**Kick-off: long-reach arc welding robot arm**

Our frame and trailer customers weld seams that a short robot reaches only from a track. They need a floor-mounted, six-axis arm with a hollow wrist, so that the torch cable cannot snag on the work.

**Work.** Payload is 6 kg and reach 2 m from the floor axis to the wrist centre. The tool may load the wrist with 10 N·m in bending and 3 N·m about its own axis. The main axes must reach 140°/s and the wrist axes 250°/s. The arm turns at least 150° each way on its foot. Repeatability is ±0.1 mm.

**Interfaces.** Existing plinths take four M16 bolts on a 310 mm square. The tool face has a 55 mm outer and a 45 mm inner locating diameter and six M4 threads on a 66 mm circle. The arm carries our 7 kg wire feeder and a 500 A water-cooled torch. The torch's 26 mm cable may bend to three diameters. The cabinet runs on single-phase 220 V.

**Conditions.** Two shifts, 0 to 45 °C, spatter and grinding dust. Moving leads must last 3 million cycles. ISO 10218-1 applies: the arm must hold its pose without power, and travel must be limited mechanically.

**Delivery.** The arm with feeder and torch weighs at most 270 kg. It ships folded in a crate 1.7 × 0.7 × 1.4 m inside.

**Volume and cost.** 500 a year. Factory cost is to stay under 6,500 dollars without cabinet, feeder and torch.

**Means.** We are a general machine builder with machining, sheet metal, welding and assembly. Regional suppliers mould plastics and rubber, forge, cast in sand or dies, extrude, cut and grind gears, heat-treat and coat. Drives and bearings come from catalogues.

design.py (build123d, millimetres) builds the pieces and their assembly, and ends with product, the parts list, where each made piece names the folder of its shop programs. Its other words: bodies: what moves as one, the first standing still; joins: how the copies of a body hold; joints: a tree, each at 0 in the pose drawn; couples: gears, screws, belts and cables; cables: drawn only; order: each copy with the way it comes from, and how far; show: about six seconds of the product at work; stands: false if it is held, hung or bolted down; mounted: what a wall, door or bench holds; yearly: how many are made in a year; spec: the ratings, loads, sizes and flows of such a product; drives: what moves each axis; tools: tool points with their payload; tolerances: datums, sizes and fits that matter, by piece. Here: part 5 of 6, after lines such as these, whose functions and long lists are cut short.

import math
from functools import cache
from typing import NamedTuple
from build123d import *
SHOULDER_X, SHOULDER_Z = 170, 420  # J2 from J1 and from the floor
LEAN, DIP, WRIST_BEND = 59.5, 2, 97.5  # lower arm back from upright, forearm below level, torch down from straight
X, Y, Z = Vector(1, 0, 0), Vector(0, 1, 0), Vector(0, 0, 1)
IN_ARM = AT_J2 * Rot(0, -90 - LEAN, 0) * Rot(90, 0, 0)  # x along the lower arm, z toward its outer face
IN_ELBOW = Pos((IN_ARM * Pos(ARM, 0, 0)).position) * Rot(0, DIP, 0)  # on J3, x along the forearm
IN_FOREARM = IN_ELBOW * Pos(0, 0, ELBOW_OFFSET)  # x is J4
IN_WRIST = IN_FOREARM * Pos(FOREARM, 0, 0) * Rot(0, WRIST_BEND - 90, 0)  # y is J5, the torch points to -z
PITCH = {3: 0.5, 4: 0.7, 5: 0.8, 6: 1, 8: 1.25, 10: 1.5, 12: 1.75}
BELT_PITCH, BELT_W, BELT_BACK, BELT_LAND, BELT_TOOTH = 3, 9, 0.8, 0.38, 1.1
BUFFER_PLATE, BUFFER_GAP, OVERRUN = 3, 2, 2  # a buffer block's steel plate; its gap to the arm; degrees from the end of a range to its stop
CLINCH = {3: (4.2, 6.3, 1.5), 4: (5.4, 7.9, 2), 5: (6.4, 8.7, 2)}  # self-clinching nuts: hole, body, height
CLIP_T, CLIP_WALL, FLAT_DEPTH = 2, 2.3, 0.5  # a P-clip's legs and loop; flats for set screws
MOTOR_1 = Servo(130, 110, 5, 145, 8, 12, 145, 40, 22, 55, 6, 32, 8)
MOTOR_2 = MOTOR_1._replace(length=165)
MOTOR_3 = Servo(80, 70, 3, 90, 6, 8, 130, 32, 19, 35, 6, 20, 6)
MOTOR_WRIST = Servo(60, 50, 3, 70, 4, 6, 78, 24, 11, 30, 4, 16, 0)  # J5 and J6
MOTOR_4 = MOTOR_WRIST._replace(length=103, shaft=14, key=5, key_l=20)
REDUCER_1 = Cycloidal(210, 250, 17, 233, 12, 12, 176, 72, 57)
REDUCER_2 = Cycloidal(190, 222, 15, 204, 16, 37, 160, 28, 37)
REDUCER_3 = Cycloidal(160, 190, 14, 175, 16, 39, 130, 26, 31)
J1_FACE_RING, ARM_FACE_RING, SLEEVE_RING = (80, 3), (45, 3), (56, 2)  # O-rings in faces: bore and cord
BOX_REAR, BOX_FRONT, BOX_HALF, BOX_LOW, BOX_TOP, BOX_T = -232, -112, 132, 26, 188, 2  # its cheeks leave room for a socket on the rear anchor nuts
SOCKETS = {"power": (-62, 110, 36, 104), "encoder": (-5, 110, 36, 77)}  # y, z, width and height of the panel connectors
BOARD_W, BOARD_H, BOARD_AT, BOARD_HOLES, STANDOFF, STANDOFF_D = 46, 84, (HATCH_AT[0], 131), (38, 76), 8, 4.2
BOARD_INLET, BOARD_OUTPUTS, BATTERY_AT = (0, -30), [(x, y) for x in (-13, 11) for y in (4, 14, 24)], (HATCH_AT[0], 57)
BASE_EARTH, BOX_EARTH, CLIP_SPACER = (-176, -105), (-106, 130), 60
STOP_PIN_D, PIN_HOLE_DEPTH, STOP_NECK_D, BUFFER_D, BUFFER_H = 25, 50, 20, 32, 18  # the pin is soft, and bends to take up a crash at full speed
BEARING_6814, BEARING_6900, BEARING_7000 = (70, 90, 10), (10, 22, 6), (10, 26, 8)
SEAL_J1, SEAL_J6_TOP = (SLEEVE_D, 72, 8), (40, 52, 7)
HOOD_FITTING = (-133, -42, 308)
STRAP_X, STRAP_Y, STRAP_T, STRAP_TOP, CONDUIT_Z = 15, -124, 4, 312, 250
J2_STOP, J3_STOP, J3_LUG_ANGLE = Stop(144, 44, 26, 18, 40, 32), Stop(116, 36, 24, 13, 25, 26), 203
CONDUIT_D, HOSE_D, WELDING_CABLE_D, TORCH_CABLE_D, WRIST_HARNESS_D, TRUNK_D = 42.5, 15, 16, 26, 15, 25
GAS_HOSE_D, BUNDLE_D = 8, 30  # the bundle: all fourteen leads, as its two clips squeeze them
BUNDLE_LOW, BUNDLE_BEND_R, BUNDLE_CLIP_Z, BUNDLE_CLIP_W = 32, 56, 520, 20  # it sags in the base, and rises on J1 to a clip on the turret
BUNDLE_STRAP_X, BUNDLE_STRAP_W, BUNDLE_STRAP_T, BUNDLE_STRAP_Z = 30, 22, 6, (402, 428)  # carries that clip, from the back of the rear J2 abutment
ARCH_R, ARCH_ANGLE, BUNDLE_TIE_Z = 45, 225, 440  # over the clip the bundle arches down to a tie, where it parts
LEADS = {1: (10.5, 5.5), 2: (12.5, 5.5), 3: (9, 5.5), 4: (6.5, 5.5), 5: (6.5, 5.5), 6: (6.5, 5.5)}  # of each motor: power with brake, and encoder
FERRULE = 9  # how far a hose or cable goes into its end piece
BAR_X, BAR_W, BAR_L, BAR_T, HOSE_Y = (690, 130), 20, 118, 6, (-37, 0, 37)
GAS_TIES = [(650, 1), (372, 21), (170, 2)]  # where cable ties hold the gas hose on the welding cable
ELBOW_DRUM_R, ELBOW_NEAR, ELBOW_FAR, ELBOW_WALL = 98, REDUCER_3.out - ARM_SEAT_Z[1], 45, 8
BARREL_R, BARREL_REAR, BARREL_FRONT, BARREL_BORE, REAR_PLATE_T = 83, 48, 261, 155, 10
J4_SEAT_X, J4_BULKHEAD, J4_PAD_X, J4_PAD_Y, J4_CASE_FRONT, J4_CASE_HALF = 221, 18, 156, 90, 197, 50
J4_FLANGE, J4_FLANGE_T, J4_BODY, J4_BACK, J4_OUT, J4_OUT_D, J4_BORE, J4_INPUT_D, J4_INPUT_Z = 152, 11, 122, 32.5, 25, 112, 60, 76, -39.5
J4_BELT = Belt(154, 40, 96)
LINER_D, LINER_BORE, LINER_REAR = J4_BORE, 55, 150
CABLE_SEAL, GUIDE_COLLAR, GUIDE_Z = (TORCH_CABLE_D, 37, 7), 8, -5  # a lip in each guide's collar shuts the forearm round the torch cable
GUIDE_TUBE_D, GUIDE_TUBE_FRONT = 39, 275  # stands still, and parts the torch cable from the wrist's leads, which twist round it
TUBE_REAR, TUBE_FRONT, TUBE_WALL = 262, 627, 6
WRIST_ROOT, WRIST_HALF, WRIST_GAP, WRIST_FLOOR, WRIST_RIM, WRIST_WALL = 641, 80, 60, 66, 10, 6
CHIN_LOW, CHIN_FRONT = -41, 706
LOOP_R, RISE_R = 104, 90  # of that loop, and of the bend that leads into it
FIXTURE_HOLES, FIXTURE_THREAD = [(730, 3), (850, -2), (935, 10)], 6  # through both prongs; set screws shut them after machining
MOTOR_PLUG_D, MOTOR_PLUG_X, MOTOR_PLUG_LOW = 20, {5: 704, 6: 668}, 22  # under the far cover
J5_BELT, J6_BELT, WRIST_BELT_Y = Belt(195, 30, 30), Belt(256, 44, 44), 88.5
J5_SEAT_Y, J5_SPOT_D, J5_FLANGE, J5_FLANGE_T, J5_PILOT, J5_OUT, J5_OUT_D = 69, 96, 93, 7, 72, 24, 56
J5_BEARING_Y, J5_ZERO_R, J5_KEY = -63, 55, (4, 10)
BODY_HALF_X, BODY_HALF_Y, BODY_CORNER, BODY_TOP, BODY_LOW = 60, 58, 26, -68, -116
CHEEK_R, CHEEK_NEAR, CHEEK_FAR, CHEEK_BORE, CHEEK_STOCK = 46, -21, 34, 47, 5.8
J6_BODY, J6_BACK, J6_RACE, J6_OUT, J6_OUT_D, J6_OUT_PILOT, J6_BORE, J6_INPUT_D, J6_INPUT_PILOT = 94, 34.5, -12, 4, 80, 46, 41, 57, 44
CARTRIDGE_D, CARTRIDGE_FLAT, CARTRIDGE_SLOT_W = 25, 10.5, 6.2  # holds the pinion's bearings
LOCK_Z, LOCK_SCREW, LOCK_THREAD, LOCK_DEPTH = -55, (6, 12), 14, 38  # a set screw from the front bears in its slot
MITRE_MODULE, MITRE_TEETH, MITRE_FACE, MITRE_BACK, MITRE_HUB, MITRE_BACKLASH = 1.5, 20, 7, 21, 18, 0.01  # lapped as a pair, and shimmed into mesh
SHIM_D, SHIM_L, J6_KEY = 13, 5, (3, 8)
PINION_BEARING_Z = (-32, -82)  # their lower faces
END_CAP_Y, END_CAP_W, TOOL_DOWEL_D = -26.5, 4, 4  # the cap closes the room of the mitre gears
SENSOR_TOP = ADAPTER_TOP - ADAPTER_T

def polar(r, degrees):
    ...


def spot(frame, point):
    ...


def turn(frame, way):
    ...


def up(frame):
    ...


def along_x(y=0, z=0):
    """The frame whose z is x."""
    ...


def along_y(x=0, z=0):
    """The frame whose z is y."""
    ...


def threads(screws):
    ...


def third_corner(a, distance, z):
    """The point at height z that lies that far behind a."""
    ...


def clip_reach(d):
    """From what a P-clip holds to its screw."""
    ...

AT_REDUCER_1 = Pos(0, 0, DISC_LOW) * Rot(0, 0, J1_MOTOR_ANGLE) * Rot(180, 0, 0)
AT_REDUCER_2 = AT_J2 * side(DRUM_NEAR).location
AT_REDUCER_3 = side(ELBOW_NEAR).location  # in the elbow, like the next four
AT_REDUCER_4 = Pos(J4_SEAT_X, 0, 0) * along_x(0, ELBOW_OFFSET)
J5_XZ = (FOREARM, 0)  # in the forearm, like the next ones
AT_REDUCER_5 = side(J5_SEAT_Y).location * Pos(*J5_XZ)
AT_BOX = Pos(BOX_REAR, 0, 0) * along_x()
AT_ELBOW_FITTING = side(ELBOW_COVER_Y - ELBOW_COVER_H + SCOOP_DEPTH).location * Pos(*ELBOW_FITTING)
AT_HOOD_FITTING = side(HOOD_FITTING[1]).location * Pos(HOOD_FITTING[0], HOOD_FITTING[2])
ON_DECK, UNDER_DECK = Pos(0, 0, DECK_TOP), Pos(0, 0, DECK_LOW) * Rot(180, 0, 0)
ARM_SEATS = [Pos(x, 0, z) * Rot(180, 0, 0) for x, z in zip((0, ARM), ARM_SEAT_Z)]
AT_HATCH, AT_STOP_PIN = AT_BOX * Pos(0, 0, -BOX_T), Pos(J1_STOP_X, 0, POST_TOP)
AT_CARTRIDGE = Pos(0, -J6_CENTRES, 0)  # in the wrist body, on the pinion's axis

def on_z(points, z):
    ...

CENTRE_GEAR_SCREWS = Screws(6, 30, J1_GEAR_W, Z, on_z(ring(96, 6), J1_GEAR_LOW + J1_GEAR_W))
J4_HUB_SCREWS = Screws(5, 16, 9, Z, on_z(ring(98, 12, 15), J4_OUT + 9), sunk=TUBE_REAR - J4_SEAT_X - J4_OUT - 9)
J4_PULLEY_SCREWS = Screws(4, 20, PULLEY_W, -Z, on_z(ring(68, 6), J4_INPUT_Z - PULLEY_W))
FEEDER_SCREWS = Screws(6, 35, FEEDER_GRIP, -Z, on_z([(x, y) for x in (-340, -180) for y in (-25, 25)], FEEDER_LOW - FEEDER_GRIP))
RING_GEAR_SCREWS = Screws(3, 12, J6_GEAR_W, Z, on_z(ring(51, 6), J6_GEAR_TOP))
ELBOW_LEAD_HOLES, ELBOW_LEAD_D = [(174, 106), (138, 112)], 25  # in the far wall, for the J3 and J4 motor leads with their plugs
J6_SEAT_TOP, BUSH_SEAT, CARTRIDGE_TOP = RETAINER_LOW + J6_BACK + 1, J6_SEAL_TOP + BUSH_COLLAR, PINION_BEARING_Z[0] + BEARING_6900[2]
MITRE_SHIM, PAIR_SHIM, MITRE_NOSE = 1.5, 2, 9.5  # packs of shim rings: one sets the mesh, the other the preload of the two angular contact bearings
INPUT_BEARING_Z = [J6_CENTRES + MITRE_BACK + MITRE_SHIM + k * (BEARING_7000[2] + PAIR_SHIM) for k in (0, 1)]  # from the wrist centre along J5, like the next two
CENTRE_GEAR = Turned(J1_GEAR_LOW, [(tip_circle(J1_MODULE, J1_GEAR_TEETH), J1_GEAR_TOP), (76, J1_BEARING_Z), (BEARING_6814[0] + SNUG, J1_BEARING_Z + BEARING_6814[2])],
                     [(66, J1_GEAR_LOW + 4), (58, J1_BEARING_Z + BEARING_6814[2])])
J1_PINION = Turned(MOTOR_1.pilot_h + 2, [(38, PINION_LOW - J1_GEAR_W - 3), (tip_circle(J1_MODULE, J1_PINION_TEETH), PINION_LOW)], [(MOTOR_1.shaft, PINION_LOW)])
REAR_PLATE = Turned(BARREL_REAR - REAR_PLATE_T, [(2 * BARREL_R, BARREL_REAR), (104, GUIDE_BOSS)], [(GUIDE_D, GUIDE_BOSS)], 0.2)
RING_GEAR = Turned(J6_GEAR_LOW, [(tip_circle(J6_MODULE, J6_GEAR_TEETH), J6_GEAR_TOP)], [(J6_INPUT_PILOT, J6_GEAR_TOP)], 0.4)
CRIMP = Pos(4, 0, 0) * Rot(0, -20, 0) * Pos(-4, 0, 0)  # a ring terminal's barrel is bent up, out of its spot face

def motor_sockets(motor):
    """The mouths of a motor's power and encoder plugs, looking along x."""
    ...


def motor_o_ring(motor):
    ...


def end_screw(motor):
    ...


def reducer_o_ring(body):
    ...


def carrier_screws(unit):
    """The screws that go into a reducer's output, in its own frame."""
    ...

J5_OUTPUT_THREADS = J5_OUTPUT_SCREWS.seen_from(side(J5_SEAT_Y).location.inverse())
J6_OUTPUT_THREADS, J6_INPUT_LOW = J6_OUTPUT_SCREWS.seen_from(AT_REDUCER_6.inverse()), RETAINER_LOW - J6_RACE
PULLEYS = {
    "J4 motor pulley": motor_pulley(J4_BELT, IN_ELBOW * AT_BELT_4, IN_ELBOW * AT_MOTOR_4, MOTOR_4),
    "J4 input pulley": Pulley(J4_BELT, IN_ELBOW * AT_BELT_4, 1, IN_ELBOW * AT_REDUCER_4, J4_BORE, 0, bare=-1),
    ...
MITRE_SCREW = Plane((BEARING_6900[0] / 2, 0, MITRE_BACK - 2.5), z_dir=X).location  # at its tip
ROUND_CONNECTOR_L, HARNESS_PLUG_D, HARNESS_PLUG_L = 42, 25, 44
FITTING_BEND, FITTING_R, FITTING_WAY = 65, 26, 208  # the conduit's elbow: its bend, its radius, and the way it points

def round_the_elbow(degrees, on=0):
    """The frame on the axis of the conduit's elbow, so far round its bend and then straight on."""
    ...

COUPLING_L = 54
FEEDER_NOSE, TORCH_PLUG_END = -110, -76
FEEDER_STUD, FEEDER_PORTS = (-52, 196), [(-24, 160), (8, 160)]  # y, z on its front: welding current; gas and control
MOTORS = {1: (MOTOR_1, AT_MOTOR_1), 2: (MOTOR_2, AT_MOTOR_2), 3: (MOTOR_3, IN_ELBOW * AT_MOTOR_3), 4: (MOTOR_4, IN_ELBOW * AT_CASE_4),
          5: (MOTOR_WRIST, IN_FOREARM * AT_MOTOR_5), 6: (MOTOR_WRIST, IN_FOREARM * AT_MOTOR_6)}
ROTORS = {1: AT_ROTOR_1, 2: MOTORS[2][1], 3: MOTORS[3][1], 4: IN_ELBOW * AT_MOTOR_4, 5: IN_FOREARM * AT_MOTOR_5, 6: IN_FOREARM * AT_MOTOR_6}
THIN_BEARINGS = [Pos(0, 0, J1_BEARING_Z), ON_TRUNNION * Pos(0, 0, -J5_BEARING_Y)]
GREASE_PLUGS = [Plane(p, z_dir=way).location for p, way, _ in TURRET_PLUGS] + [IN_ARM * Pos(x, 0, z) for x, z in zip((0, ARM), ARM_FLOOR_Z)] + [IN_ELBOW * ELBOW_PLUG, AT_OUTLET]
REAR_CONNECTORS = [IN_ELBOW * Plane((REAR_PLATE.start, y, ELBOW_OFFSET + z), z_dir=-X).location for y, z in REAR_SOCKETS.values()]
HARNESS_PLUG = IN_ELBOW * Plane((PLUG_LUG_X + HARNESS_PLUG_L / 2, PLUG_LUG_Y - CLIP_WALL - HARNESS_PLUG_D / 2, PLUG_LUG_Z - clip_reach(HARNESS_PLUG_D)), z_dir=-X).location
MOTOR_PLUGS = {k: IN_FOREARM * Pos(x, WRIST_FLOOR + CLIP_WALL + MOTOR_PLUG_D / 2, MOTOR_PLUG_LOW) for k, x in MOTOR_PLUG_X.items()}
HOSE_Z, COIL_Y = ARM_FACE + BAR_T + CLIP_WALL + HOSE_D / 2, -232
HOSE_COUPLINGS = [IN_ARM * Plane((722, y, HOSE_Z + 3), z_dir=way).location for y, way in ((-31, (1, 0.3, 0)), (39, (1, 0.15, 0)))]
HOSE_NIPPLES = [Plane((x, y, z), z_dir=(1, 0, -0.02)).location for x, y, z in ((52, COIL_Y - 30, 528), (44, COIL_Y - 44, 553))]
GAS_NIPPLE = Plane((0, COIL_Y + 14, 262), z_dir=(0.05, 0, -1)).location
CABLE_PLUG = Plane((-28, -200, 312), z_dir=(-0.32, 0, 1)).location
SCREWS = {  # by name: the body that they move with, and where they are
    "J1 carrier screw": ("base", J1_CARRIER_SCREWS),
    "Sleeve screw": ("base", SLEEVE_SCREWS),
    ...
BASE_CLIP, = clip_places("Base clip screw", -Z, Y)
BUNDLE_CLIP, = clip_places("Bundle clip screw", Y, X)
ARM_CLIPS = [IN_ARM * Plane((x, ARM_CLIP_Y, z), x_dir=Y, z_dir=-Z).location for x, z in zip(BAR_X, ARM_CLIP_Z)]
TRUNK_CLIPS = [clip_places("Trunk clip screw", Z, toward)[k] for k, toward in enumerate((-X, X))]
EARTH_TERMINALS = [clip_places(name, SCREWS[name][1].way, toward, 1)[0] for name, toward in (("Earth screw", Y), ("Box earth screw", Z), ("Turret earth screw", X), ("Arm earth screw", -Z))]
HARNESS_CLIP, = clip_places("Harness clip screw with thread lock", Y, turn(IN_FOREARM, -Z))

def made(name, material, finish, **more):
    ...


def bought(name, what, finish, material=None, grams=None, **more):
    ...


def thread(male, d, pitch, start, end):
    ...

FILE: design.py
def radial_thread(at, length):
    return thread(False, 3, PITCH[3], at.position, spot(at, Z * length))


def servo(name, rotor, rating, grams, motor):
    """The rating names the top speed; power and lasting torque hold at 2000 rpm for the two large motors, and at 3000 for the others."""
    what = f"AC servomotor {motor.flange:.0f} mm flange, 220 V {rating}, with 24 V holding brake and 23-bit multi-turn absolute encoder"
    tapped = {"threads": threads(end_screw(motor))} if motor.end_screw else {}
    return bought(name, what, "black paint", "steel", 0.75 * grams) | bought(rotor, what, "bright steel", "steel", 0.25 * grams, **tapped)


def reducer(what, *parts):
    return {name: {"bought": what, "finish": finish, "material": "alloy steel 42CrMo4", "grams": grams, **({"threads": [t for s in screws for t in threads(s)]} if screws else {})}
            for name, finish, grams, screws in parts}


def bearing(name, what, grams=None):
    material = "bearing steel" if grams else None
    return bought(name + " outer ring", what, "ground steel", material, grams and 0.58 * grams) | bought(name + " inner ring", what, "ground steel", material, grams and 0.42 * grams)


def o_ring(name, bore, cord):
    return bought(name, f"ORING {bore:g}x{cord:g}", "black rubber")


def shaft_seal(name, sizes, grams):  # drawn as it sits: as sold, its jacket is 0.2 over the bore and its lip 1 under the shaft
    return bought(name, "rotary shaft seal {} x {} x {}, type A, nbr".format(*sizes), "black rubber", "rubber NBR", grams)


def parallel_key(name, width, length):
    return bought(name, f"parallel key DIN6885 A {width} x {width} x {length}, steel C45", "bright steel", "steel C45", round(0.0075 * width ** 2 * length, 1))


def buffer_block(name, stop):
    what, area = f"polyurethane buffer block {stop.width} x {stop.height} x {stop.buffer}, 95 Shore A, bonded to a steel plate", stop.width * stop.height
    return bought(name, what, "black rubber", "TPU", round(0.0011 * area * (stop.buffer - BUFFER_PLATE))) | bought(name + " plate", what, "zinc steel", "mild steel S235", round(0.0077 * area * BUFFER_PLATE))


def pulley_pieces(name, pulley):
    what = f"timing pulley HTD 3M, {pulley.teeth} teeth, {BELT_W} mm belt, bore {pulley.bore:g}" + ", keyway" * bool(pulley.key)
    what += ", one flange" * bool(pulley.bare) + f", centring recess {J4_INPUT_D} H7" * (not pulley.key)
    grams = round(0.017 * pulley.teeth ** 2 - 0.015 * pulley.bore ** 2 + 5)
    if not pulley.seat:
        return bought(name, what, "aluminium", "aluminium 6061-T6", grams)
    tapped = radial_thread(pulley.screw_at, pulley.screw_l + 0.5)
    return bought(name, what, "aluminium", "aluminium 6061-T6", grams, threads=[tapped]) | bought(name + " set screw with thread lock", f"ISO4026 M3x{pulley.screw_l}", "blackened steel")


WHITE, BLACK, CAST_ALUMINIUM = "#eef0ec paint", "black paint", "aluminium A356"  # the castings are ordered in temper T6
TORCH = "robot MIG torch 500 A, water-cooled, with collision sensor 24 V"
PIECES = {}

for entry in [
    made("Base", "cast iron", BLACK), made("Turret", "ductile iron", WHITE),
    *[made(name, CAST_ALUMINIUM, WHITE) for name in ("Lower arm", "Elbow housing", "Elbow cover", "Forearm tube", "Wrist housing", "Near wrist cover", "Far wrist cover", "Wrist body")],
    *[made(name, "alloy steel 42CrMo4", "bright steel") for name in ("Centre gear", "J1 pinion", "J6 pinion shaft", "Ring gear")],
    *[made(name, "steel C45", "bright steel") for name in ("Cable sleeve", "Pinion washer", "J4 stop post", "J6 stop post", "Trunnion", "J6 input shaft", "Shim", "Pinion cartridge", "Bearing spacer")],
    made("Stop pin", "structural steel S355", "zinc steel"),
    made("J4 hub", "steel C45", "blackened steel"), made("Tool flange", "steel C45", "blackened steel"),
    *[made(name, "acetal (POM)", "black plastic") for name in ("Liner", "Guide bush", "Guide tube", "Wrist bush")],
    *[made(name, "phenolic laminate", "black plastic") for name in ("Insulator", "Insulating bush", "Feeder foot")],
    made("Cover gasket", "rubber NBR", "black rubber"),
    made("Rear plate", "aluminium 6061-T6", WHITE), made("Bearing retainer", "aluminium 6061-T6", BLACK),
    made("Torch adapter", "aluminium 6061-T6", "aluminium"),
    made("Forearm strip", "aluminium 5052-H32", WHITE),
    *[made(name, "steel DC01", BLACK) for name in ("Connector box", "Battery hatch", "Hood wall", "Hood top")],
    *[made(name, "mild steel S235", BLACK) for name in ("Hood bulkhead", "Conduit strap", "Bundle strap", "Hose bar", "Feeder bracket")],
    *[made(name, "mild steel S235", "zinc steel") for name in ("J4 motor plate", "Wrist motor plate", "Harness strap")],
    made("Battery board", "FR4", "green plastic"),
    servo("J1 motor", "J1 rotor", "1.5 kW, 7.16 N m, peak 21.5 N m, 3500 rpm, brake 10 N m", 8600, MOTOR_1),
    servo("J2 motor", "J2 rotor", "3 kW, 14.3 N m, peak 42.9 N m, 3500 rpm, brake 16 N m", 11500, MOTOR_2),
    servo("J3 motor", "J3 rotor", "1 kW, 3.18 N m, peak 9.5 N m, 4500 rpm, brake 4 N m", 3900, MOTOR_3),
    servo("J4 motor", "J4 rotor", "400 W, 1.27 N m, peak 3.8 N m, 6000 rpm, brake 1.5 N m", 1900, MOTOR_4),
    servo("Wrist motor", "Wrist rotor", "200 W, 0.64 N m, peak 1.91 N m, 6000 rpm, brake 1.5 N m", 1400, MOTOR_WRIST),
    reducer("hollow cycloidal reducer size 100C, 36.75:1, 980 N m, peak 2450 N m, with seals and main bearings for a tilt of 2450 N m", ("J1 reducer case", "blackened steel", 6600, []),
            ("J1 reducer carrier", "bright steel", 11300, carrier_screws(REDUCER_1)), ("J1 reducer input", "bright steel", 1600, [CENTRE_GEAR_SCREWS])),
    reducer("compact cycloidal reducer size 125N, 121:1, 1225 N m, peak 3063 N m, with seals and main bearings for a tilt of 3430 N m", ("J2 reducer case", "blackened steel", 4600, []),
            ("J2 reducer carrier", "bright steel", 8950, carrier_screws(REDUCER_2)), ("J2 input gear", "bright steel", 350, [])),
    reducer("cycloidal reducer size 40E, 121:1, 412 N m, peak 1029 N m, with main bearings and seals", ("J3 reducer case", "blackened steel", 3300, []),
            ("J3 reducer carrier", "bright steel", 5800, carrier_screws(REDUCER_3)), ("J3 input gear", "bright steel", 190, [])),
    reducer("large-bore strain wave reducer size 40, 50:1, 137 N m, peak 402 N m, with crossed roller bearing and seals", ("J4 reducer case", "bright steel", 1150, []),
            ("J4 reducer output", "bright steel", 2500, [J4_HUB_SCREWS]), ("J4 wave generator", "bright steel", 650, [J4_PULLEY_SCREWS])),
    reducer("strain wave reducer size 20, 80:1, 34 N m, peak 74 N m, with crossed roller bearing and input shaft", ("J5 reducer case", "bright steel", 520, []),
            ("J5 reducer output", "bright steel", 420, [J5_OUTPUT_THREADS]), ("J5 wave generator", "bright steel", 120, [])),
    reducer("large-bore strain wave reducer size 25, 30:1, 15 N m, peak 25 N m, with seals and a crossed roller bearing for a tilt of 90 N m", ("J6 reducer case", "blackened steel", 800, []),
            ("J6 reducer output", "bright steel", 560, [J6_OUTPUT_THREADS]), ("J6 wave generator", "bright steel", 190, [RING_GEAR_SCREWS])),
    *[pulley_pieces(name, pulley) for name, pulley in PULLEYS.items()],
    *[bought(name, f"timing belt HTD 3M, {BELT_W} wide, endless, {belt.teeth * BELT_PITCH} long, {belt.teeth} teeth", "black rubber", "rubber", round(0.06 * belt.teeth), flexible=True)
      for name, belt in (("J4 belt", J4_BELT), ("J5 belt", J5_BELT), ("J6 belt", J6_BELT))],
    bought("Mitre gear", f"mitre gear module {MITRE_MODULE}, {MITRE_TEETH} teeth, bore 10, keyway, case-hardened, lapped as a pair", "blackened steel", "case-hardening steel 16MnCr5", 30, threads=[radial_thread(MITRE_SCREW, 4.5)]),
    bought("Mitre set screw with thread lock", "ISO4026 M3x4", "blackened steel"),
    bearing("Thin bearing", "thin section ball bearing 6814, 70 x 90 x 10, sealed, clearance C3, 11.9 kN", 135), bearing("Shaft bearing", "BEARING 6900"),
    bought("Wave washer", "wave spring washer for bearing 608, 21.6 x 17.8 x 0.3, 30 N", "blackened spring steel", "spring steel", 0.28, flexible=True),
    bearing("Input bearing", "angular contact ball bearing 7000, 10 x 26 x 8, 30 degrees, sealed, 5 kN, static 2.3 kN", 19),
    *[bought(name, f"pack of shim rings DIN 988 10 x 16, picked to {t:g} thick", "bright steel", "steel C45", round(t, 1)) for name, t in (("Mesh shim", MITRE_SHIM), ("Preload shim", PAIR_SHIM))],
    bought("End washer", "large or penny washer ISO7093 M4, 12 x 1, zinc steel", "zinc steel", "mild steel", 0.77), bought("Feeder washer", "ISO7089 M6", "zinc steel"),
    shaft_seal("Sleeve seal", SEAL_J1, 30), shaft_seal("Upper J6 seal", SEAL_J6_TOP, 13), shaft_seal("Cable seal", CABLE_SEAL, 8),
    bought("End cap", f"sealing end cap {CHEEK_BORE} x {END_CAP_W}, nbr", "black rubber", "rubber NBR", 8),
    *[o_ring(f"J{k} O-ring", *reducer_o_ring(d)) for k, d in enumerate((REDUCER_1.body, REDUCER_2.body, REDUCER_3.body, J4_BODY), 1)], o_ring("J6 O-ring", *reducer_o_ring(J6_BODY)),
    o_ring("Deck O-ring", *J1_FACE_RING), o_ring("Sleeve O-ring", *SLEEVE_RING), o_ring("Arm O-ring", *ARM_FACE_RING), o_ring("Motor O-ring", *motor_o_ring(MOTOR_1)), o_ring("J3 motor O-ring", *motor_o_ring(MOTOR_3)),
    *[parallel_key(name, m.key, m.key_l) for name, m in (("Long key", MOTOR_1), ("Short key", MOTOR_3), ("J4 key", MOTOR_4), ("Pulley key", MOTOR_WRIST))],
    parallel_key("J6 key", *J6_KEY), parallel_key("J5 key", *J5_KEY),
    bought("Buffer", f"polyurethane buffer sleeve {BUFFER_D} x {BUFFER_H}, 95 Shore A", "black rubber", "TPU", 11),
    *[buffer_block(name, stop) for name, stop in (("J2 buffer", J2_STOP), ("J3 buffer", J3_STOP))],
    bought("Grease plug", "taper screw plug DIN906 M10x1, steel, hexagon socket 5", "zinc steel", "mild steel S235", 4, threads=[thread(True, 10, 1, (0, 0, 0), (0, 0, -8))]),
    bought("Vent plug", "ISO4026 M5x5", "blackened steel"), bought("J6 grease plug", "ISO4026 M5x5", "blackened steel"),
    bought("Cartridge set screw with thread lock", "ISO4026 M{}x{}".format(*LOCK_SCREW), "blackened steel"), bought("Prong plug with thread lock", f"ISO4026 M{FIXTURE_THREAD}x{WRIST_FLOOR - WRIST_GAP}", "blackened steel"),
    bought("Standoff", "STANDOFF M3x8", "zinc steel"),
    bought("Connector nut", "CLINCH M4", "zinc steel"), bought("Battery nut", "CLINCH M3", "zinc steel"), bought("Earth nut", "CLINCH M5", "zinc steel"), bought("Arm clip nut", "CLINCH M5", "zinc steel"),
    bought("Toothed washer", "toothed lock washer DIN 6798 A 5.3", "zinc steel", "spring steel", 0.3),
    bought("Tool washer", "ISO7089 M4", "zinc steel"),
    bought("Clip spacer", f"aluminium round spacer M5 x {CLIP_SPACER}, plain, outside 10", "aluminium", "aluminium", 9),
    bought("Earth terminal", "crimp ring terminal M5, bare, 4-6 mm2", "tin", "copper, tinned", 1.4),
    bought("Flange dowel", "ISO2338 6x14", "ground steel"), bought("Tool dowel", "insulating dowel 4 x 40, glass epoxy", "green plastic", "FR4", 1),
    *[bought(name, f"P-clip {d:g} mm, rubber-lined steel", "black paint", "zinc steel", grams)
      for name, d, grams in (("Hose clip", HOSE_D, 8), ("Conduit clip", CONDUIT_D, 22), ("Trunk clip", TRUNK_D, 12), ("Harness clip", WRIST_HARNESS_D, 8),
                             ("Plug clip", HARNESS_PLUG_D, 12), ("Motor clip", MOTOR_PLUG_D, 10), ("Base clip", BUNDLE_D, 16))],
    bought("Bundle clip", f"P-clip {BUNDLE_D} mm, rubber-lined steel, {BUNDLE_CLIP_W} wide, long legs", "black paint", "zinc steel", 24),
    bought("Arm clip", f"P-clip {CONDUIT_D:g} mm, rubber-lined steel, hole {CLINCH[5][0]}", "black paint", "zinc steel", 22),
    bought("Grommet", f"slit rubber grommet for a {ELBOW_LEAD_D} mm hole, {ELBOW_WALL} mm wall", "black rubber", "rubber NBR", 3),
    bought("Power connector", "modular heavy-duty panel connector, 400 V, 6 poles of 70 A, 24 poles of 16 A and earth, keyed", "grey paint", "aluminium A380", 340),
    bought("Encoder connector", "heavy-duty panel connector, 72 poles, 250 V 10 A, keyed", "grey paint", "aluminium A380", 200),
    bought("Wrist harness plug", "in-line connector pair, 26 poles, 250 V 5 A, keyed", "black plastic", "PA6-GF30", 35),
    bought("Motor plug", "in-line connector pair, 13 poles, 250 V 5 A, keyed", "black plastic", "PA6-GF30", 20),
    bought("Feeder connector", "round connector M20, 7 poles, 250 V 10 A, panel socket with keyed plug", "nickel", "brass C360", 85, threads=[thread(True, 20, 1, (0, 0, 0), (0, 0, -9))]),
    bought("Round connector", "round connector M12, 8 poles, 30 V 2 A, panel socket with keyed plug", "nickel", "brass C360", 35, threads=[thread(True, 12, 1, (0, 0, 0), (0, 0, -9))]),
    bought("Battery", "encoder battery pack 3.6 V 5.2 Ah, two AA lithium thionyl chloride primary cells in a case with ears and lead", "blue plastic", "ABS", 55),
    bought("Hood fitting", "flanged conduit fitting NW36, straight", "black plastic", "PA6", 32),
    bought("Elbow fitting", "flanged conduit fitting NW36, M40 x 1.5", "black plastic", "PA6", 24, threads=[thread(False, 40, 1.5, (0, 0, 9), (0, 0, 0))]),
    bought("Conduit elbow", "swivel conduit elbow NW36, M40 x 1.5", "black plastic", "PA6", 40, threads=[thread(True, 40, 1.5, (0, 0, 9), (0, 0, 0))]),
    bought("Hose coupling", "coolant quick coupling NW5 with ferrule", "nickel", "brass C360", 60), bought("Hose nipple", "quick coupling nipple NW5 with ferrule", "nickel", "brass C360", 14),
    bought("Gas nipple", f"gas quick coupling nipple NW2.7 with ferrule for an {GAS_HOSE_D} mm hose", "nickel", "brass C360", 7),
    bought("Welding cable plug", "welding cable plug 50 to 70 mm2, 500 A", "brass", "brass C360", 100),
    bought("Wire feeder", "four-roll robot wire feeder, 42 V 80 W, with gas valve, wire 0.8 to 1.6 mm", "#55565c paint", "steel DC01", 7200, threads=threads(FEEDER_SCREWS)),
    bought("Collision sensor", TORCH, "black plastic", "aluminium 6061-T6", 1355), bought("Sensor lock ring", TORCH, "#c8353a paint", "aluminium 6061-T6", 22),
    bought("Sensor boot", TORCH, "black rubber", "rubber NBR", 45),
    bought("Torch neck", TORCH, "stainless steel", "stainless steel 304", 950), bought("Gas nozzle", TORCH, "copper", "copper", 100),
    *[bought(name, f"{s.kind} M{s.size}x{s.length}", "zinc steel") for name, (_, s) in SCREWS.items()],
]:
    PIECES |= entry


def copies(*names):
    """Copies by name: all of those screws, "Name" for its first copy, ("Name", 2, 3) for those."""
    found = []
    for name in names:
        name, *numbers = (name,) if isinstance(name, str) else name
        found += [f"{name}-{k}" for k in numbers or range(1, 1 + (len(SCREWS[name][1].points) if name in SCREWS else 1))]
    return found


def with_set_screw(name):
    return name, name + " set screw with thread lock"


def rings(name, *numbers):
    return (name + " outer ring", *numbers), (name + " inner ring", *numbers)


BODIES = {
    "base": ["Base"],
    "turret": ["Turret", "J1 reducer case", "J1 O-ring", ("Thin bearing outer ring", 1), "Sleeve seal", "J1 motor", ("Motor O-ring", 1, 2), "Hood wall", "Hood top", "Hood bulkhead",
               "Hood fitting", "Conduit strap", ("Conduit clip", 1), "Bundle strap", "Bundle clip", ("Trunk clip", 1, 2), "J2 reducer case", "J2 O-ring", "J2 motor", ("Grease plug", 1, 2, 3), ("Earth terminal", 3), ("Toothed washer", 3)],
    "centre gear": ["Centre gear", "J1 reducer input", ("Thin bearing inner ring", 1)],
    "rotor 1": ["J1 rotor", "J1 pinion", "Pinion washer", ("Long key", 1)],
    "lower arm": ["Lower arm", "J2 reducer carrier", "J3 reducer carrier", ("Hose bar", 1, 2), ("Hose clip", *range(1, 7)), ("Arm clip", 1, 2), ("Arm clip nut", 1, 2), ("Arm O-ring", 1, 2), ("Grease plug", 4, 5),
                  *[(name, 1, 2) for name in ("J2 buffer", "J2 buffer plate", "J3 buffer", "J3 buffer plate")], ("Earth terminal", 4), ("Toothed washer", 4),
                  ("Hose coupling", 1, 2), ("Hose nipple", 1, 2), "Gas nipple", "Welding cable plug"],  # these hang on their hoses and cable, and are not fast to the arm
    "rotor 2": ["J2 rotor", "J2 input gear", ("Long key", 2)],
    "elbow": ["Elbow housing", "J3 reducer case", "J3 O-ring", "J3 motor", "J3 motor O-ring", ("End cap", 2), ("Grease plug", 6), ("Grommet", 1, 2), ("Vent plug", 1, 2), "Elbow cover",
              "Elbow fitting", "Conduit elbow", "Rear plate", "Round connector", "Feeder connector", "Guide tube", ("Cable seal", 1), "Feeder bracket", ("Feeder foot", *range(1, 9)), ("Feeder washer", 1, 2, 3, 4), "Wire feeder",
              "J4 reducer case", "J4 O-ring", "J4 motor", "J4 motor plate", "J4 belt", ("J4 stop post", 1, 2), "Wrist harness plug", "Plug clip"],
    "rotor 3": ["J3 rotor", "J3 input gear", "Short key"],
    "forearm": ["Forearm tube", "J4 reducer output", "J4 hub", "Liner", ("Flange dowel", 1, 2), "Forearm strip", "Harness strap", "Harness clip", "Wrist housing", "Guide bush", ("Motor plug", 1, 2), ("Motor clip", 1, 2),
                "Near wrist cover", "Far wrist cover", ("Wrist motor", 1, 2), ("Wrist motor plate", 1, 2), "J5 belt", "J6 belt", ("Cover gasket", 1, 2), ("Cable seal", 2),
                ("Prong plug with thread lock", *range(1, 7)), "J5 reducer case", ("Thin bearing outer ring", 2)],
    "J4 input": ["J4 wave generator", "J4 input pulley"],
    "rotor 4": ["J4 rotor", "J4 key", *with_set_screw("J4 motor pulley")],
    "wrist body": ["Wrist body", "J5 reducer output", "Trunnion", ("Thin bearing inner ring", 2), ("Shaft bearing outer ring", 1, 2), ("Input bearing outer ring", 1, 2),
                   "Pinion cartridge", "Cartridge set screw with thread lock", "Wave washer", "J6 reducer case", "J6 O-ring", "Upper J6 seal", "Wrist bush", "End cap", ("J6 grease plug", 1, 2), "Bearing retainer", "J6 stop post"],
    "J5 input": ["J5 wave generator", "J5 key", *with_set_screw("J5 input pulley")],
    "rotor 5": [("Wrist rotor", 1), ("Pulley key", 1), *with_set_screw("J5 motor pulley")],
    "flange": ["Tool flange", "J6 reducer output", "Tool dowel", "Insulator", "Torch adapter", ("Insulating bush", *range(1, 7)), ("Tool washer", *range(1, 7)), "Sensor boot",
               "Collision sensor", "Sensor lock ring", "Torch neck", "Gas nozzle"],
    "ring gear": ["Ring gear", "J6 wave generator"],
    "J6 pinion": ["J6 pinion shaft", ("J6 key", 1), ("Mitre gear", 1), ("Mitre set screw with thread lock", 1), ("Shaft bearing inner ring", 1, 2), "Shim", "Bearing spacer"],
    "J6 input": ["J6 input shaft", ("J6 key", 2, 3), ("Mitre gear", 2), ("Mitre set screw with thread lock", 2), ("Input bearing inner ring", 1, 2), "Mesh shim", "Preload shim", "J6 input pulley", "End washer"],
    "rotor 6": [("Wrist rotor", 2), ("Pulley key", 2), *with_set_screw("J6 motor pulley")],
}
PRESSED = [  # what is pressed, and into or onto what
    (("Standoff", 1, 2, 3, 4), "Battery hatch"), (("Battery nut", 1, 2), "Battery hatch"), (("Connector nut", *range(1, 13)), "Connector box"), ("Earth nut", "Connector box"),
    *[(("Arm clip nut", k), ("Arm clip", k)) for k in (1, 2)],
    (("Thin bearing inner ring", 1), "Centre gear"), ("Sleeve seal", "Turret"),
    ("Liner", "J4 hub"), ("Guide tube", "Rear plate"), ("Guide bush", "Wrist housing"), (("Flange dowel", 1), "J4 hub"), (("Flange dowel", 2), "Wrist housing"),
    (("Thin bearing inner ring", 2), "Trunnion"), (("Cable seal", 1), "Guide tube"), (("Cable seal", 2), "Guide bush"),
    (("Shaft bearing inner ring", 1, 2), "J6 pinion shaft"), (("Input bearing inner ring", 1, 2), "J6 input shaft"),
    ("Upper J6 seal", "Wrist body"), (("End cap", 1), "Wrist body"), (("End cap", 2), "Elbow housing"),
]
GLUED = [("Stop pin", "Base"), ("Buffer", "Stop pin"), ("Tool dowel", "Tool flange"), *[((name, k), (name + " plate", k)) for name in ("J2 buffer", "J3 buffer") for k in (1, 2)]]
SNAPPED = [("Guide tube", "Rear plate"), ("Guide bush", "Wrist housing"), (("Grommet", 1, 2), "Elbow housing")]
CLAMPED = [("Wrist harness plug", "Plug clip"), *[(("Motor plug", k), ("Motor clip", k)) for k in (1, 2)]]
SEATS = {  # of reducers, bearings and gears, bored to H7: the frame on the axis, the diameter, and a place along it
    "Base": [(ON_DECK, REDUCER_1.carrier, 1)],
    "Turret": [(AT_REDUCER_1, REDUCER_1.body, -REDUCER_1.back / 2), (AT_REDUCER_2, REDUCER_2.body, -REDUCER_2.back / 2), (THIN_BEARINGS[0], BEARING_6814[1], 5)],
    "Lower arm": [(at, unit.carrier, 1) for at, unit in zip(ARM_SEATS, (REDUCER_2, REDUCER_3))],
    "Elbow housing": [(AT_REDUCER_3, REDUCER_3.body, -REDUCER_3.back / 2), (AT_REDUCER_4, J4_BODY, -J4_BULKHEAD / 2)],
    "Wrist housing": [(AT_REDUCER_5, J5_PILOT, 5), (along_y(*J5_XZ), BEARING_6814[1], J5_BEARING_Y - 5)],
    "Wrist body": [(Location(), J6_BODY, BODY_LOW + 3), (AT_CARTRIDGE, CARTRIDGE_D, CARTRIDGE_TOP - 10), (along_y(), CHEEK_BORE, 5 - BODY_HALF_Y)],
    "Bearing retainer": [(Location(), J6_BODY, BODY_LOW - 3)],
    "Trunnion": [(Location(), BEARING_7000[1], z + 4) for z in INPUT_BEARING_Z],
    "Pinion cartridge": [(Location(), BEARING_6900[1], z + 3) for z in PINION_BEARING_Z],
    **{name: [(Location(), gear.inside[0][0], gear.start + 2)] for name, gear in (("Centre gear", CENTRE_GEAR), ("J1 pinion", J1_PINION), ("Ring gear", RING_GEAR))},
}


# ---------------------------------------------------------------- joints
def hinge(name, on, moves, frame, way=Z, span=None):
    return {"name": name, "type": "hinge", "on": on, "moves": moves, "at": list(frame.position), "axis": list(turn(frame, way)), **({"range": span} if span else {})}


def couple(follows, drive, follower, driver, **how):
    return {"follows": follows, "drive": drive, "between": copies(follower, driver), **how}


def drive(joint, case, rotor, rated, peak, speed, **more):
    return {"joint": joint, "by": copies(case, rotor), "rated": rated, "peak": peak, "speed": speed, "brake": True, **more}


# ---------------------------------------------------------------- cables and hoses
def via(body, frame, *points):
    """Points of a cable's way on that body, each with the way that it runs there if this is fixed."""
    return [(body, spot(frame, p[:3]), turn(frame, p[3]) if len(p) > 3 else None) for p in points]


def directed(route):
    """The route with a direction at every point."""
    points = [p for _, p, _ in route]
    legs = [(b - a).normalized() for a, b in zip(points, points[1:])]
    return [(body, p, (way or legs[max(k - 1, 0)] + legs[min(k, len(legs) - 1)]).normalized()) for k, (body, p, way) in enumerate(route)]


def beside(route, u, v, across=Vector(0.01, 1, 0.02)):
    """The way of one lead in a bundle, that far from its middle."""
    shifted = []
    for body, p, way in directed(route):
        across = (across - way * across.dot(way)).normalized()
        shifted.append((body, p + across * u + way.cross(across) * v, way))
    return shifted


def cable(d, route, finish="black rubber"):
    return {"d": d, "finish": finish, "through": [[body, [round(c, 2) for c in p], [round(c, 3) for c in way]] for body, p, way in directed(route)]}


def through_clip(body, clip, d, way):
    return [(body, spot(clip, (-clip_reach(d), 0, d / 2 + CLIP_WALL)), way)]


def round_the_arch(degrees):
    """From the turret's clip: the bundle's place and way, so far over its arch."""
    x, z = polar(ARCH_R, degrees)
    return ARCH_R - x, 0, z, Vector(z, 0, x)


HERE = Location()
CLIP_Y = STRAP_Y - STRAP_T - CLIP_WALL - CONDUIT_D / 2
IN_ARM_CLIPS = [through_clip("lower arm", at, CONDUIT_D, turn(IN_ARM, X)) for at in ARM_CLIPS]
AT_ARCH = Pos(spot(BUNDLE_CLIP, (-BUNDLE_STRAP_X, 0, BUNDLE_D / 2 + CLIP_WALL))) * Rot(0, 0, ARCH_ANGLE)
AT_BUNDLE_TIE = AT_ARCH * Pos(2 * ARCH_R, 0, BUNDLE_TIE_Z - BUNDLE_CLIP_Z)
# All fourteen leads are torsion-rated robot cables (PUR jacket, fine strands, wrapped screens): 360 degrees a metre each way, for 5 million cycles.
# From the base's clip to the turret's they lie parallel at J1's zero, greased and with no tie or wrap, and only there do they take J1's turn
THROUGH_J1 = (via("base", HERE, (-165, 0, 70, Vector(1, 0.4, -1))) + through_clip("base", BASE_CLIP, BUNDLE_D, X)
              + via("base", HERE, (-BUNDLE_BEND_R, 0, BUNDLE_LOW, X), (0, 0, BUNDLE_LOW + BUNDLE_BEND_R, Z))
              + via("turret", AT_ARCH, *map(round_the_arch, range(0, 181, 45))) + via("turret", AT_BUNDLE_TIE, (0, 0, 0, -Z)))
TO_HOOD = (via("turret", HERE, (-64, -62, 357, -Z), (-64, -50, 328.5, Y - Z)) + through_clip("turret", TRUNK_CLIPS[0], TRUNK_D, Y)
           + via("turret", HERE, (-81, 7, 317), (-116, 2, 313), (HOOD_FITTING[0], HOOD_FITTING[1] + 10, HOOD_FITTING[2], -Y)))
TO_SHOULDER = via("turret", HERE, (-44, -52, 362), (10, -42, 328), (38, 8, 320, Y)) + through_clip("turret", TRUNK_CLIPS[1], TRUNK_D, Y)
CONDUIT = (via("turret", AT_HOOD_FITTING, (0, 0, 24, Z)) + via("turret", HERE, (-104, -128, 286), (STRAP_X, CLIP_Y, CONDUIT_Z, X), (125, -190, 246), (192, -218, 300))
           + via("lower arm", HERE, (200, -220, 372), (166, -200, 428)) + via("lower arm", IN_ARM, (75, 8, 164, X)) + IN_ARM_CLIPS[1]
           + via("lower arm", IN_ARM, (300, 4, 160), (560, 4, 152)) + IN_ARM_CLIPS[0] + via("lower arm", IN_ARM, (735, 7, 130))
           + via("lower arm", IN_ELBOW, (-6, -138, -20)) + via("elbow", IN_ELBOW, (-30, -182, 22), (8, -190, 66), (80, -166, 100))
           + via("elbow", IN_ELBOW * AT_ELBOW_FITTING * round_the_elbow(FITTING_BEND), (0, 0, 14, -Z)))
INTO_ELBOW = via("elbow", IN_ELBOW * AT_ELBOW_FITTING, (0, 0, 6, -Z), (0, 0, -14, -Z))
TO_HARNESS_PLUG = via("elbow", IN_ELBOW, (166, -62, 168), (180, -70, 208)) + via("elbow", HARNESS_PLUG, (0, 0, 0, Z))
ROUND_THE_TUBE = (GUIDE_TUBE_D + LINER_BORE) / 4  # the wrist's leads lie side by side at this radius
# These four are of the same torsion-rated cable. From their tie on the guide tube to the forearm's clip nothing holds them, and they sag by more than J4's turn takes up
TIE_X, BOW = 112, (430, -15, -37, X)
THROUGH_FOREARM = (via("forearm", IN_FOREARM, BOW) + through_clip("forearm", HARNESS_CLIP, WRIST_HARNESS_D, turn(IN_FOREARM, X))
                   + via("forearm", IN_FOREARM, (TUBE_FRONT - 25, -30, 16), (TUBE_FRONT + 4, -3, 21), (WRIST_ROOT + 14, 22, 14)))


BUNDLE = [(4.5, 140), (7.5, 58), (8.5, 344), (12, 94), (10.5, 205), (12, 144), (5.5, 260), (12, 170), (11.5, 279), (12, 119), (11.5, 36), (12, 68), (12.5, 304), (11.5, 246)]  # radius and angle of each lead


def in_bundle(n):
    return beside(THROUGH_J1, *polar(*BUNDLE[n]))


def in_trunk(n):
    """A lead's way from the base to the elbow. J3's power lead lies in the middle of the trunk, and nine thinner leads round it."""
    return in_bundle(4 + n) + beside(TO_HOOD + CONDUIT + INTO_ELBOW, *polar(9 if n else 0, 40 * n), X + Y / 4)


def through_j4(n):
    y, z = polar(ROUND_THE_TUBE, 153 + 18 * n)
    return (via("elbow", HARNESS_PLUG, (*polar(4, 90 * n), HARNESS_PLUG_L, Z)) + via("elbow", IN_FOREARM, (82, -50, z + 8), (TIE_X, y, z, X), (LINER_REAR - 5, y, z, X))
            + via("forearm", IN_FOREARM, (TUBE_REAR + 12, y, z, X)))

def motor_leads(k, j):
    """Motor k's power and brake lead (j = 0) or its encoder lead (j = 1), from the base's connector to the motor; for the wrist in three lengths."""
    (motor, at), s = MOTORS[k], 2 * j - 1
    y, z, _, _ = list(SOCKETS.values())[j]
    start = via("base", HERE, (BOX_REAR + 18, y, z - 58 + 14 * k if j == 0 else z - 40 + 9 * k, X))
    body = ["turret", "elbow", "forearm"][(k - 1) // 2]
    plug = via(body, at, (*motor_sockets(motor)[j], -X))
    if k < 3:
        loose = [(46, 124 + 7 * s, 356), (66, 100 + 14 * s, 435)] if k == 1 else [(76 + 7 * s, 140, 310), (SHOULDER_X + 18 * s, 180, 316)]
        in_clip = ((7.2, 0), (-5.4, 0))[k - 1] if j == 0 else (1.5, (2 * k - 3) * 9)
        return [start + in_bundle(2 * (k - 1) + j) + beside(TO_SHOULDER, *in_clip) + via("turret", HERE, *loose) + plug]
    trunk = start + in_trunk(2 * (k - 3) + j)
    if k < 5:
        (x, z), u = ELBOW_LEAD_HOLES[k - 3], 5.2 if j else -3
        inside = [(x + u, -10, z + 14, Y), (x + u, ELBOW_FAR - 12, z, Y), (x + u, ELBOW_FAR + 2, z, Y)]
        outside = [(184 + 4 * s, 80, 40), (170 + 4 * s, 92, -42), (112, 140, -34 + 8 * s)] if k == 3 else [(112, 88 + 6 * s, 114), (58, 120 + 8 * s, 140)]
        return [trunk + via("elbow", IN_ELBOW, *inside, *outside) + plug]
    n, x, u = 2 * (k - 5) + j, MOTOR_PLUG_X[k], 3.2 * s
    to_plug = via("forearm", IN_FOREARM, (682 if k == 5 else 666, 54, u + 1, Y)) + via("forearm", MOTOR_PLUGS[k], (u, 0, 0, Z))
    over = [(x + u, 54, 89, -Y), (x + 14 + u, 10, 95), (760, -14 - 4 * s, 94, X), (800, -22 + 9 * s, 91, X), (824, -28 + 6 * s, 72)] if k == 5 else [(x + u, 56, 88, -Y), (657 + j * 3, 36 - 3 * s, 72 + 5 * j)]
    return [trunk + beside(TO_HARNESS_PLUG, *polar(4, 90 * n)), through_j4(n) + beside(THROUGH_FOREARM, *polar(4.2, 90 * n)) + to_plug,
            via("forearm", MOTOR_PLUGS[k], (u, 0, HARNESS_PLUG_L, Z)) + via("forearm", IN_FOREARM, *over) + plug]


def user_lead(k):
    """The sensor's and the feeder's leads in the harness, from the base to a round connector of the rear plate."""
    y, z, _, _ = SOCKETS["encoder"]
    return (via("base", HERE, (BOX_REAR + 18, y - 8 + 16 * k, z + 30, X)) + in_trunk(8 + k) + via("elbow", IN_FOREARM, (135, -54 + 10 * k, -48), (92, -52 + 8 * k, -24 - 12 * k))
            + via("elbow", REAR_CONNECTORS[k], (0, 0, -9, Z)))


def at_terminal(body, k):
    """An earth lead's end."""
    return via(body, EARTH_TERMINALS[k - 1] * CRIMP, (24, 0, 2.8, -X), (9, 0, 2.8, -X))


def earth_lead(k, *way):
    """From the power connector's earth pin."""
    y, z, _, _ = SOCKETS["power"]
    return via("base", HERE, (BOX_REAR + 18, y - 12 + 8 * k, z + 45, X), *way) + at_terminal("base", k)


def tie(body, frame, d):
    """A cable tie's loop round the frame's z."""
    return via(body, frame, *[(*polar(d / 2, a), 0, Vector(polar(1, a + 90))) for a in range(0, 361, 60)])


def battery_lead(pin):
    """From one pole of the battery to that pin of the board's inlet."""
    x, y = BOARD_AT[0] + BOARD_INLET[0] + pin, BOARD_AT[1] + BOARD_INLET[1]
    return via("base", AT_HATCH, (x, BATTERY_AT[1], BOX_T + 18, Z), (x, y - 22, 34, Y), (x, y, STANDOFF + 6, -Z))


def backup_lead(x, y):
    """One encoder's pair, from its outlet on the board to the encoder connector; its loop lets the hatch come out."""
    u, v, outer = BOARD_AT[0] + x, BOARD_AT[1] + y, x > 0
    return (via("base", AT_HATCH, (u, v, STANDOFF + 6, Z), (u - 12, v - 50, 46 + 5 * outer, -Y), (36, v - 84, 46 + 5 * outer, -X))
            + via("base", AT_BOX, (SOCKETS["encoder"][0] + 14 - 4 * outer, v - 40, 18, -Z)))


def down_the_arm(k, *sag):
    """A hose's way through its two clips."""
    return via("lower arm", IN_ARM, (BAR_X[0], HOSE_Y[k], HOSE_Z, -X), *[(x, y, HOSE_Z) for x, y in sag], (BAR_X[1], HOSE_Y[k], HOSE_Z, -X))


def coil(turns, y_from, y_to):
    """Spare hose, clockwise from its right side: for each turn its right, bottom, left and top."""
    rims = [p for right, bottom, left, top in turns for p in ((right, 335, -Z), (48, bottom, -X), (left, 325, Z), (35, top, X))]
    return via("lower arm", HERE, *[(x, y_from + (y_to - y_from) * k / (len(rims) - 1), z, way) for k, (x, z, way) in enumerate(rims[:-1])])


def into(at):
    """A hose's end in its ferrule."""
    return via("lower arm", at, (0, 0, -4, Z), (0, 0, FERRULE, Z))


def out_of(at):
    return via("lower arm", at, (0, 0, FERRULE, -Z), (0, 0, -4, -Z))


def torch_hose(k, on_arm, on_elbow):
    """The torch's own coolant hose, from its coupling on the lower arm into the torch's plug."""
    return (via("lower arm", HOSE_COUPLINGS[k], (0, 0, COUPLING_L, Z)) + via("lower arm", IN_ARM, *on_arm) + via("elbow", IN_ELBOW, *on_elbow)
            + via("elbow", IN_FOREARM, (TORCH_PLUG_END - 5, 12 * k - 6, -16, Z)))


def round_the_loop(degrees):
    """In the wrist body: the torch cable's place and way, so far back round its loop from the wrist bush."""
    x, z = polar(LOOP_R, degrees)
    return x - LOOP_R, 0, BODY_TOP + z, Vector(z, 0, -x)


# The torch cable is threaded in from the rear, torch end first, and its two seals are slipped on as it goes. Between the prongs it stands in a free loop, 11 mm longer than the straight wrist needs.
# As J5 bends to its end the loop rises into the motor box's trough, and when J5 lifts it hangs under the prongs; it keeps a radius of three diameters throughout. A swivel in the sensor takes J6's turn.
LOOP_CENTRE = spot(IN_FOREARM.inverse() * IN_WRIST, (-LOOP_R, 0, BODY_TOP))
RISE_X, _ = third_corner((LOOP_CENTRE.X, LOOP_CENTRE.Z), LOOP_R + RISE_R, GUIDE_Z + RISE_R)
RISE = math.degrees(math.asin((LOOP_CENTRE.X - RISE_X) / (LOOP_R + RISE_R)))
TORCH_CABLE = (via("elbow", IN_FOREARM, (TORCH_PLUG_END, 0, 0, X), (BARREL_REAR, 0, 0, X), (GUIDE_TUBE_FRONT, 0, 0, X))
               + via("forearm", IN_FOREARM, *[(x, 0, GUIDE_Z, X) for x in (TUBE_FRONT, CHIN_FRONT, RISE_X)]) + via("forearm", IN_WRIST, *map(round_the_loop, (WRIST_BEND + RISE, WRIST_BEND, 60)))
               + via("wrist body", IN_WRIST, round_the_loop(0)) + via("flange", IN_WRIST, (0, 0, SENSOR_TOP - 11.5, -Z)))

# Electrics. The cabinet stands apart: 220 V single-phase, behind a 32 A breaker, feeds six servo drives (310 V bus), and a fused 24 V 10 A supply the brakes and the safety relay.
# The power connector's earth pin has 4 mm2 leads to the base and to the connector box, and a third bonds the lower arm to the turret; each ends on bare metal, over a toothed washer.
#   Turret, elbow and forearm are earthed through the motors that are screwed to them. No mains lead reaches the wrist body.
# Power connector: for each motor three phases, earth and a 24 V brake pair from its own drive. J1 8.2 A (peak 25) on 1.5 mm2 and J2 16.4 A (peak 49) on 2.5 mm2 take the 70 A poles;
#   J3 5.2 A (peak 16) on 1 mm2, J4 2.8 A (peak 8.4) and J5 and J6 1.6 A (peak 4.8) on 0.5 mm2 take 16 A poles, as do the brakes: 0.9, 0.9, 0.5 and 3 x 0.3 A from the drives' brake outputs.
# Encoder connector: for each encoder 5 V 0.15 A and an RS-485 pair from its drive, and 3.6 V 50 uA from the battery board, whose capacitor holds the counts for 15 minutes.
#   Two leads end at the rear plate: the collision sensor's 24 V normally closed loop (on through the torch cable), and the feeder's motor (42 V 2.5 A, 8 A at a start), tacho and gas valve.
# The stop buttons (cabinet, pendant, gate) and the collision sensor open the two-channel safety relay, which cuts the drives and drops the brakes.
# Welding current, 500 A at most, comes from a source of its own through the cable on the lower arm; it returns through the work. The insulator and the feeder's feet keep it out of the arm.
# Gas: nipple, black hose, the feeder's valve, torch cable, nozzle. Coolant: blue hose, coupling, torch hose, torch, and back by the other torch hose and the red hose.
CABLES = [
    *[cable(d, route) for k, sizes in LEADS.items() for j, d in enumerate(sizes) for route in motor_leads(k, j)],
    cable(3.6, earth_lead(1, (-186, -78, 120), (-180, -66, 50)), "green plastic"), cable(3.6, earth_lead(2, (-200, -90, 170)), "green plastic"),
    cable(3.6, via("turret", EARTH_TERMINALS[2] * CRIMP, (9, 0, 2.8, X), (24, 0, 2.8, X)) + via("turret", HERE, (130, -160, 240), (196, -190, 296))
          + via("lower arm", HERE, (204, -200, 345), (168, -170, 368)) + at_terminal("lower arm", 4), "green plastic"),
    *[cable(d, user_lead(k)) for k, d in enumerate((4.5, 7))],
    cable(2, tie("elbow", IN_FOREARM * along_x(-3.6, 0) * Pos(0, 0, TIE_X), 49), "black plastic"),
    cable(2.5, tie("lower arm", along_x(COIL_Y - 32, 510) * Pos(0, 0, 15), 76), "black plastic"),
    cable(2.5, tie("turret", AT_BUNDLE_TIE, BUNDLE_D + 3), "black plastic"),
    cable(1.6, battery_lead(0), "red plastic"), cable(1.6, battery_lead(2.5), "black plastic"),
    *[cable(2.5, backup_lead(x, y)) for x, y in BOARD_OUTPUTS],
    cable(CONDUIT_D, CONDUIT, "black plastic"),
    cable(TORCH_CABLE_D, TORCH_CABLE),
    cable(TORCH_CABLE_D + 8, via("elbow", IN_FOREARM, (TORCH_PLUG_END, 0, 0, X), (REAR_PLATE.start - GUIDE_COLLAR - 20, 0, 0, X))),  # its sleeve at the feeder
    cable(6, via("elbow", REAR_CONNECTORS[0], (0, 0, ROUND_CONNECTOR_L, Z)) + via("elbow", IN_FOREARM, (-40, -40, 20), (TORCH_PLUG_END - 8, -19, 10, -X))),
    cable(8, via("elbow", REAR_CONNECTORS[1], (0, 0, ROUND_CONNECTOR_L, Z)) + via("elbow", IN_ELBOW, (-30, -48, 150), (-58, -20, 140), (FEEDER_NOSE + 14, *FEEDER_PORTS[1], -X))),
    cable(WELDING_CABLE_D, via("elbow", IN_ELBOW, (FEEDER_NOSE + 8, *FEEDER_STUD, X), (-82, -88, 166), (-150, -118, 96)) + via("lower arm", IN_ARM, (972, 48, 175), (912, 88, 205), (822, 60, 218))
          + down_the_arm(1, (536, 12), (372, 21)) + via("lower arm", HERE, (158, COIL_Y - 16, 400), (150, COIL_Y - 16, 270), (50, COIL_Y, 222), (-14, -200, 272)) + into(CABLE_PLUG)),
    cable(GAS_HOSE_D, via("elbow", IN_ELBOW, (FEEDER_NOSE + 14, *FEEDER_PORTS[0], X), (-72, -70, 140), (-140, -102, 96)) + via("lower arm", IN_ARM, (968, 50, 160), (910, 88, 188), (828, 64, 185), (760, 18, 200),
          (BAR_X[0], -8, HOSE_Z + 14, -X), *on_z(GAS_TIES, HOSE_Z + (WELDING_CABLE_D + GAS_HOSE_D) / 2), (BAR_X[1], -8, HOSE_Z + 14, -X))
          + via("lower arm", HERE, (172, COIL_Y - 16, 390), (140, COIL_Y - 8, 245), (60, COIL_Y + 10, 262), (18, COIL_Y + 14, 296)) + into(GAS_NIPPLE)),
    cable(8, torch_hose(0, [(849, 12, 205), (915, 24, 172)], [(-112, -100, 70), (-66, -66, 135), (-56, -26, 178)])),
    cable(8, torch_hose(1, [(845, 48, 200), (905, 44, 176), (936, 20, 158)], [(-118, -86, 84), (-74, -54, 128), (-52, -4, 178)])),
    cable(HOSE_D, out_of(HOSE_COUPLINGS[0]) + down_the_arm(0, (557, -26), (390, -3), (260, -4)) + coil([(192, 172, -72, 478), (174, 145, -100, 0)], COIL_Y - 22, COIL_Y - 32)
          + into(HOSE_NIPPLES[0]), "#1f5c8f rubber"),
    cable(HOSE_D, out_of(HOSE_COUPLINGS[1]) + down_the_arm(2, (525, 34), (366, 42)) + coil([(140, 200, -78, 505), (155, 128, -92, 0)], COIL_Y - 34, COIL_Y - 48)
          + into(HOSE_NIPPLES[1]), "#e0403c rubber"),
    *[cable(2, tie("lower arm", IN_ARM * along_x(y, HOSE_Z + GAS_HOSE_D / 2) * Pos(0, 0, x), WELDING_CABLE_D + GAS_HOSE_D + 2), "black plastic") for x, y in GAS_TIES],
]


# ---------------------------------------------------------------- order of assembly
def put(names, way=None, travel=0):
    names = [names] if isinstance(names, (str, tuple)) else names
    return {"put": names if str(names[0]).startswith("@") else copies(*names), **({"from": [round(c, 5) for c in way], "travel": travel} if way else {})}


def screw_in(*names, travel=0):
    return [put(name, SCREWS[name][1].way, travel or SCREWS[name][1].length + SCREWS[name][1].sunk + 4) for name in names]


def group(name, steps, way=None, travel=0):
    return [{"group": name, "steps": steps}, put("@" + name, way, travel)]


def in_place(how, *names):
    return [{"put": copies(name), "in_place": how} for name in names]


def earth_steps(k, screw, travel=40):
    return [put((name, k), up(EARTH_TERMINALS[k - 1]), travel) for name in ("Toothed washer", "Earth terminal")] + screw_in(screw, travel=travel)


def buffer_steps(name, *screws):
    return [step for k, screw in enumerate(screws, 1) for step in (put([(name + " plate", k), (name, k)], SCREWS[screw][1].way, 20), *screw_in(screw, travel=55))]


def grease_plugs(*numbers, travel=15):
    return [put(("Grease plug", k), up(GREASE_PLUGS[k - 1]), travel) for k in numbers]


def arm_clip_steps(k, screw, toward):
    """The clip comes in through the nearer recess and its window."""
    path = [list(turn(IN_ARM, move)) for move in (Vector(0, -10, -2.5), X * 125 * toward, Z * 130)]
    return [{"group": f"arm clip {k}", "steps": [put(("Arm clip", k)), put(("Arm clip nut", k), Y, 60)]}, {"put": [f"@arm clip {k}"], "path": path}, *screw_in(screw)]


def pulley_steps(name):
    pulley = PULLEYS[name]
    return [put(name, up(pulley.at), 40), put(name + " set screw with thread lock", up(pulley.at * pulley.screw_at), 45)]


def large_motor_steps(k, key, o_ring_, gear):
    return [put([f"J{k} motor", f"J{k} rotor"]), put(o_ring_, up(ROTORS[k]), 70), put(key, turn(ROTORS[k], X), 20), put(gear, up(ROTORS[k]), 70)]


def wrist_motor_steps(k, motor, rotor, plate, key):
    return [put([motor, rotor]), put(plate, up(ROTORS[k]), 40), *screw_in(f"J{k} motor screw"), put(key, turn(ROTORS[k], X), 20), *pulley_steps(f"J{k} motor pulley")]


def wrist_drive(k, way):
    """J5's or J6's; its leads are drawn through the upper slot as it goes in."""
    return group(f"J{k} drive", wrist_motor_steps(k, *[(name, k - 4) for name in ("Wrist motor", "Wrist rotor", "Wrist motor plate", "Pulley key")]), way, 140)


FORWARD, BELOW = turn(IN_FOREARM, X), -up(IN_WRIST)
TURRET_STEPS = [
    put(["J1 reducer case", "J1 reducer carrier", "J1 reducer input"]), *in_place("opened", "J1 O-ring"), put("Centre gear", Z, 30), *screw_in("Centre gear screw with thread lock"),
    put(list(rings("Thin bearing", 1)), Z, 30), *group("sealed turret", [put("Turret"), put("Sleeve seal", -Z, 110)], Z, 120), *screw_in("J1 case screw"),
]
PEDESTAL_STEPS = [
    put("Base"), put("Stop pin", Z, 60), put("Buffer", Z, 25), put("Deck O-ring", Z, 80), *group("turret", TURRET_STEPS, Z, 100), *screw_in("J1 carrier screw", travel=160),
    put("Sleeve O-ring", -Z, 130), put("Cable sleeve", -Z, 320), *screw_in("Sleeve screw", travel=130),
    put("Clip spacer", -Z, 130), put("Base clip", -Z, 110), *screw_in("Base clip screw", travel=130),
]
BOX_STEPS = [
    put("Connector box"), put("Earth nut", -X, 15), put(("Connector nut", *range(1, 13)), X, 140), *earth_steps(2, "Box earth screw", 140),
    put(["Power connector", "Encoder connector"], -X, 30), *screw_in("Power connector screw", "Encoder connector screw"),
]
HATCH_STEPS = [put("Battery hatch"), put([("Standoff", 1, 2, 3, 4), ("Battery nut", 1, 2)], -X, 15), put(["Battery board", "Battery"], X, 30), *screw_in("Board screw", "Battery screw")]
HOOD_STEPS = [put("Hood wall"), put("Hood bulkhead", X, 40), put("Hood top", Z, 20), {"put": copies("Hood fitting"), "path": [[0, -5, 0], [80, 0, 0]]}, *screw_in("Hood fitting screw")]
ARM_STEPS = [
    put("Lower arm"), put(("Arm O-ring", 1, 2), Y, 50),
    *buffer_steps("J2 buffer", "Rear J2 buffer screw", "Front J2 buffer screw"), *buffer_steps("J3 buffer", "Front J3 buffer screw", "Rear J3 buffer screw"),
]
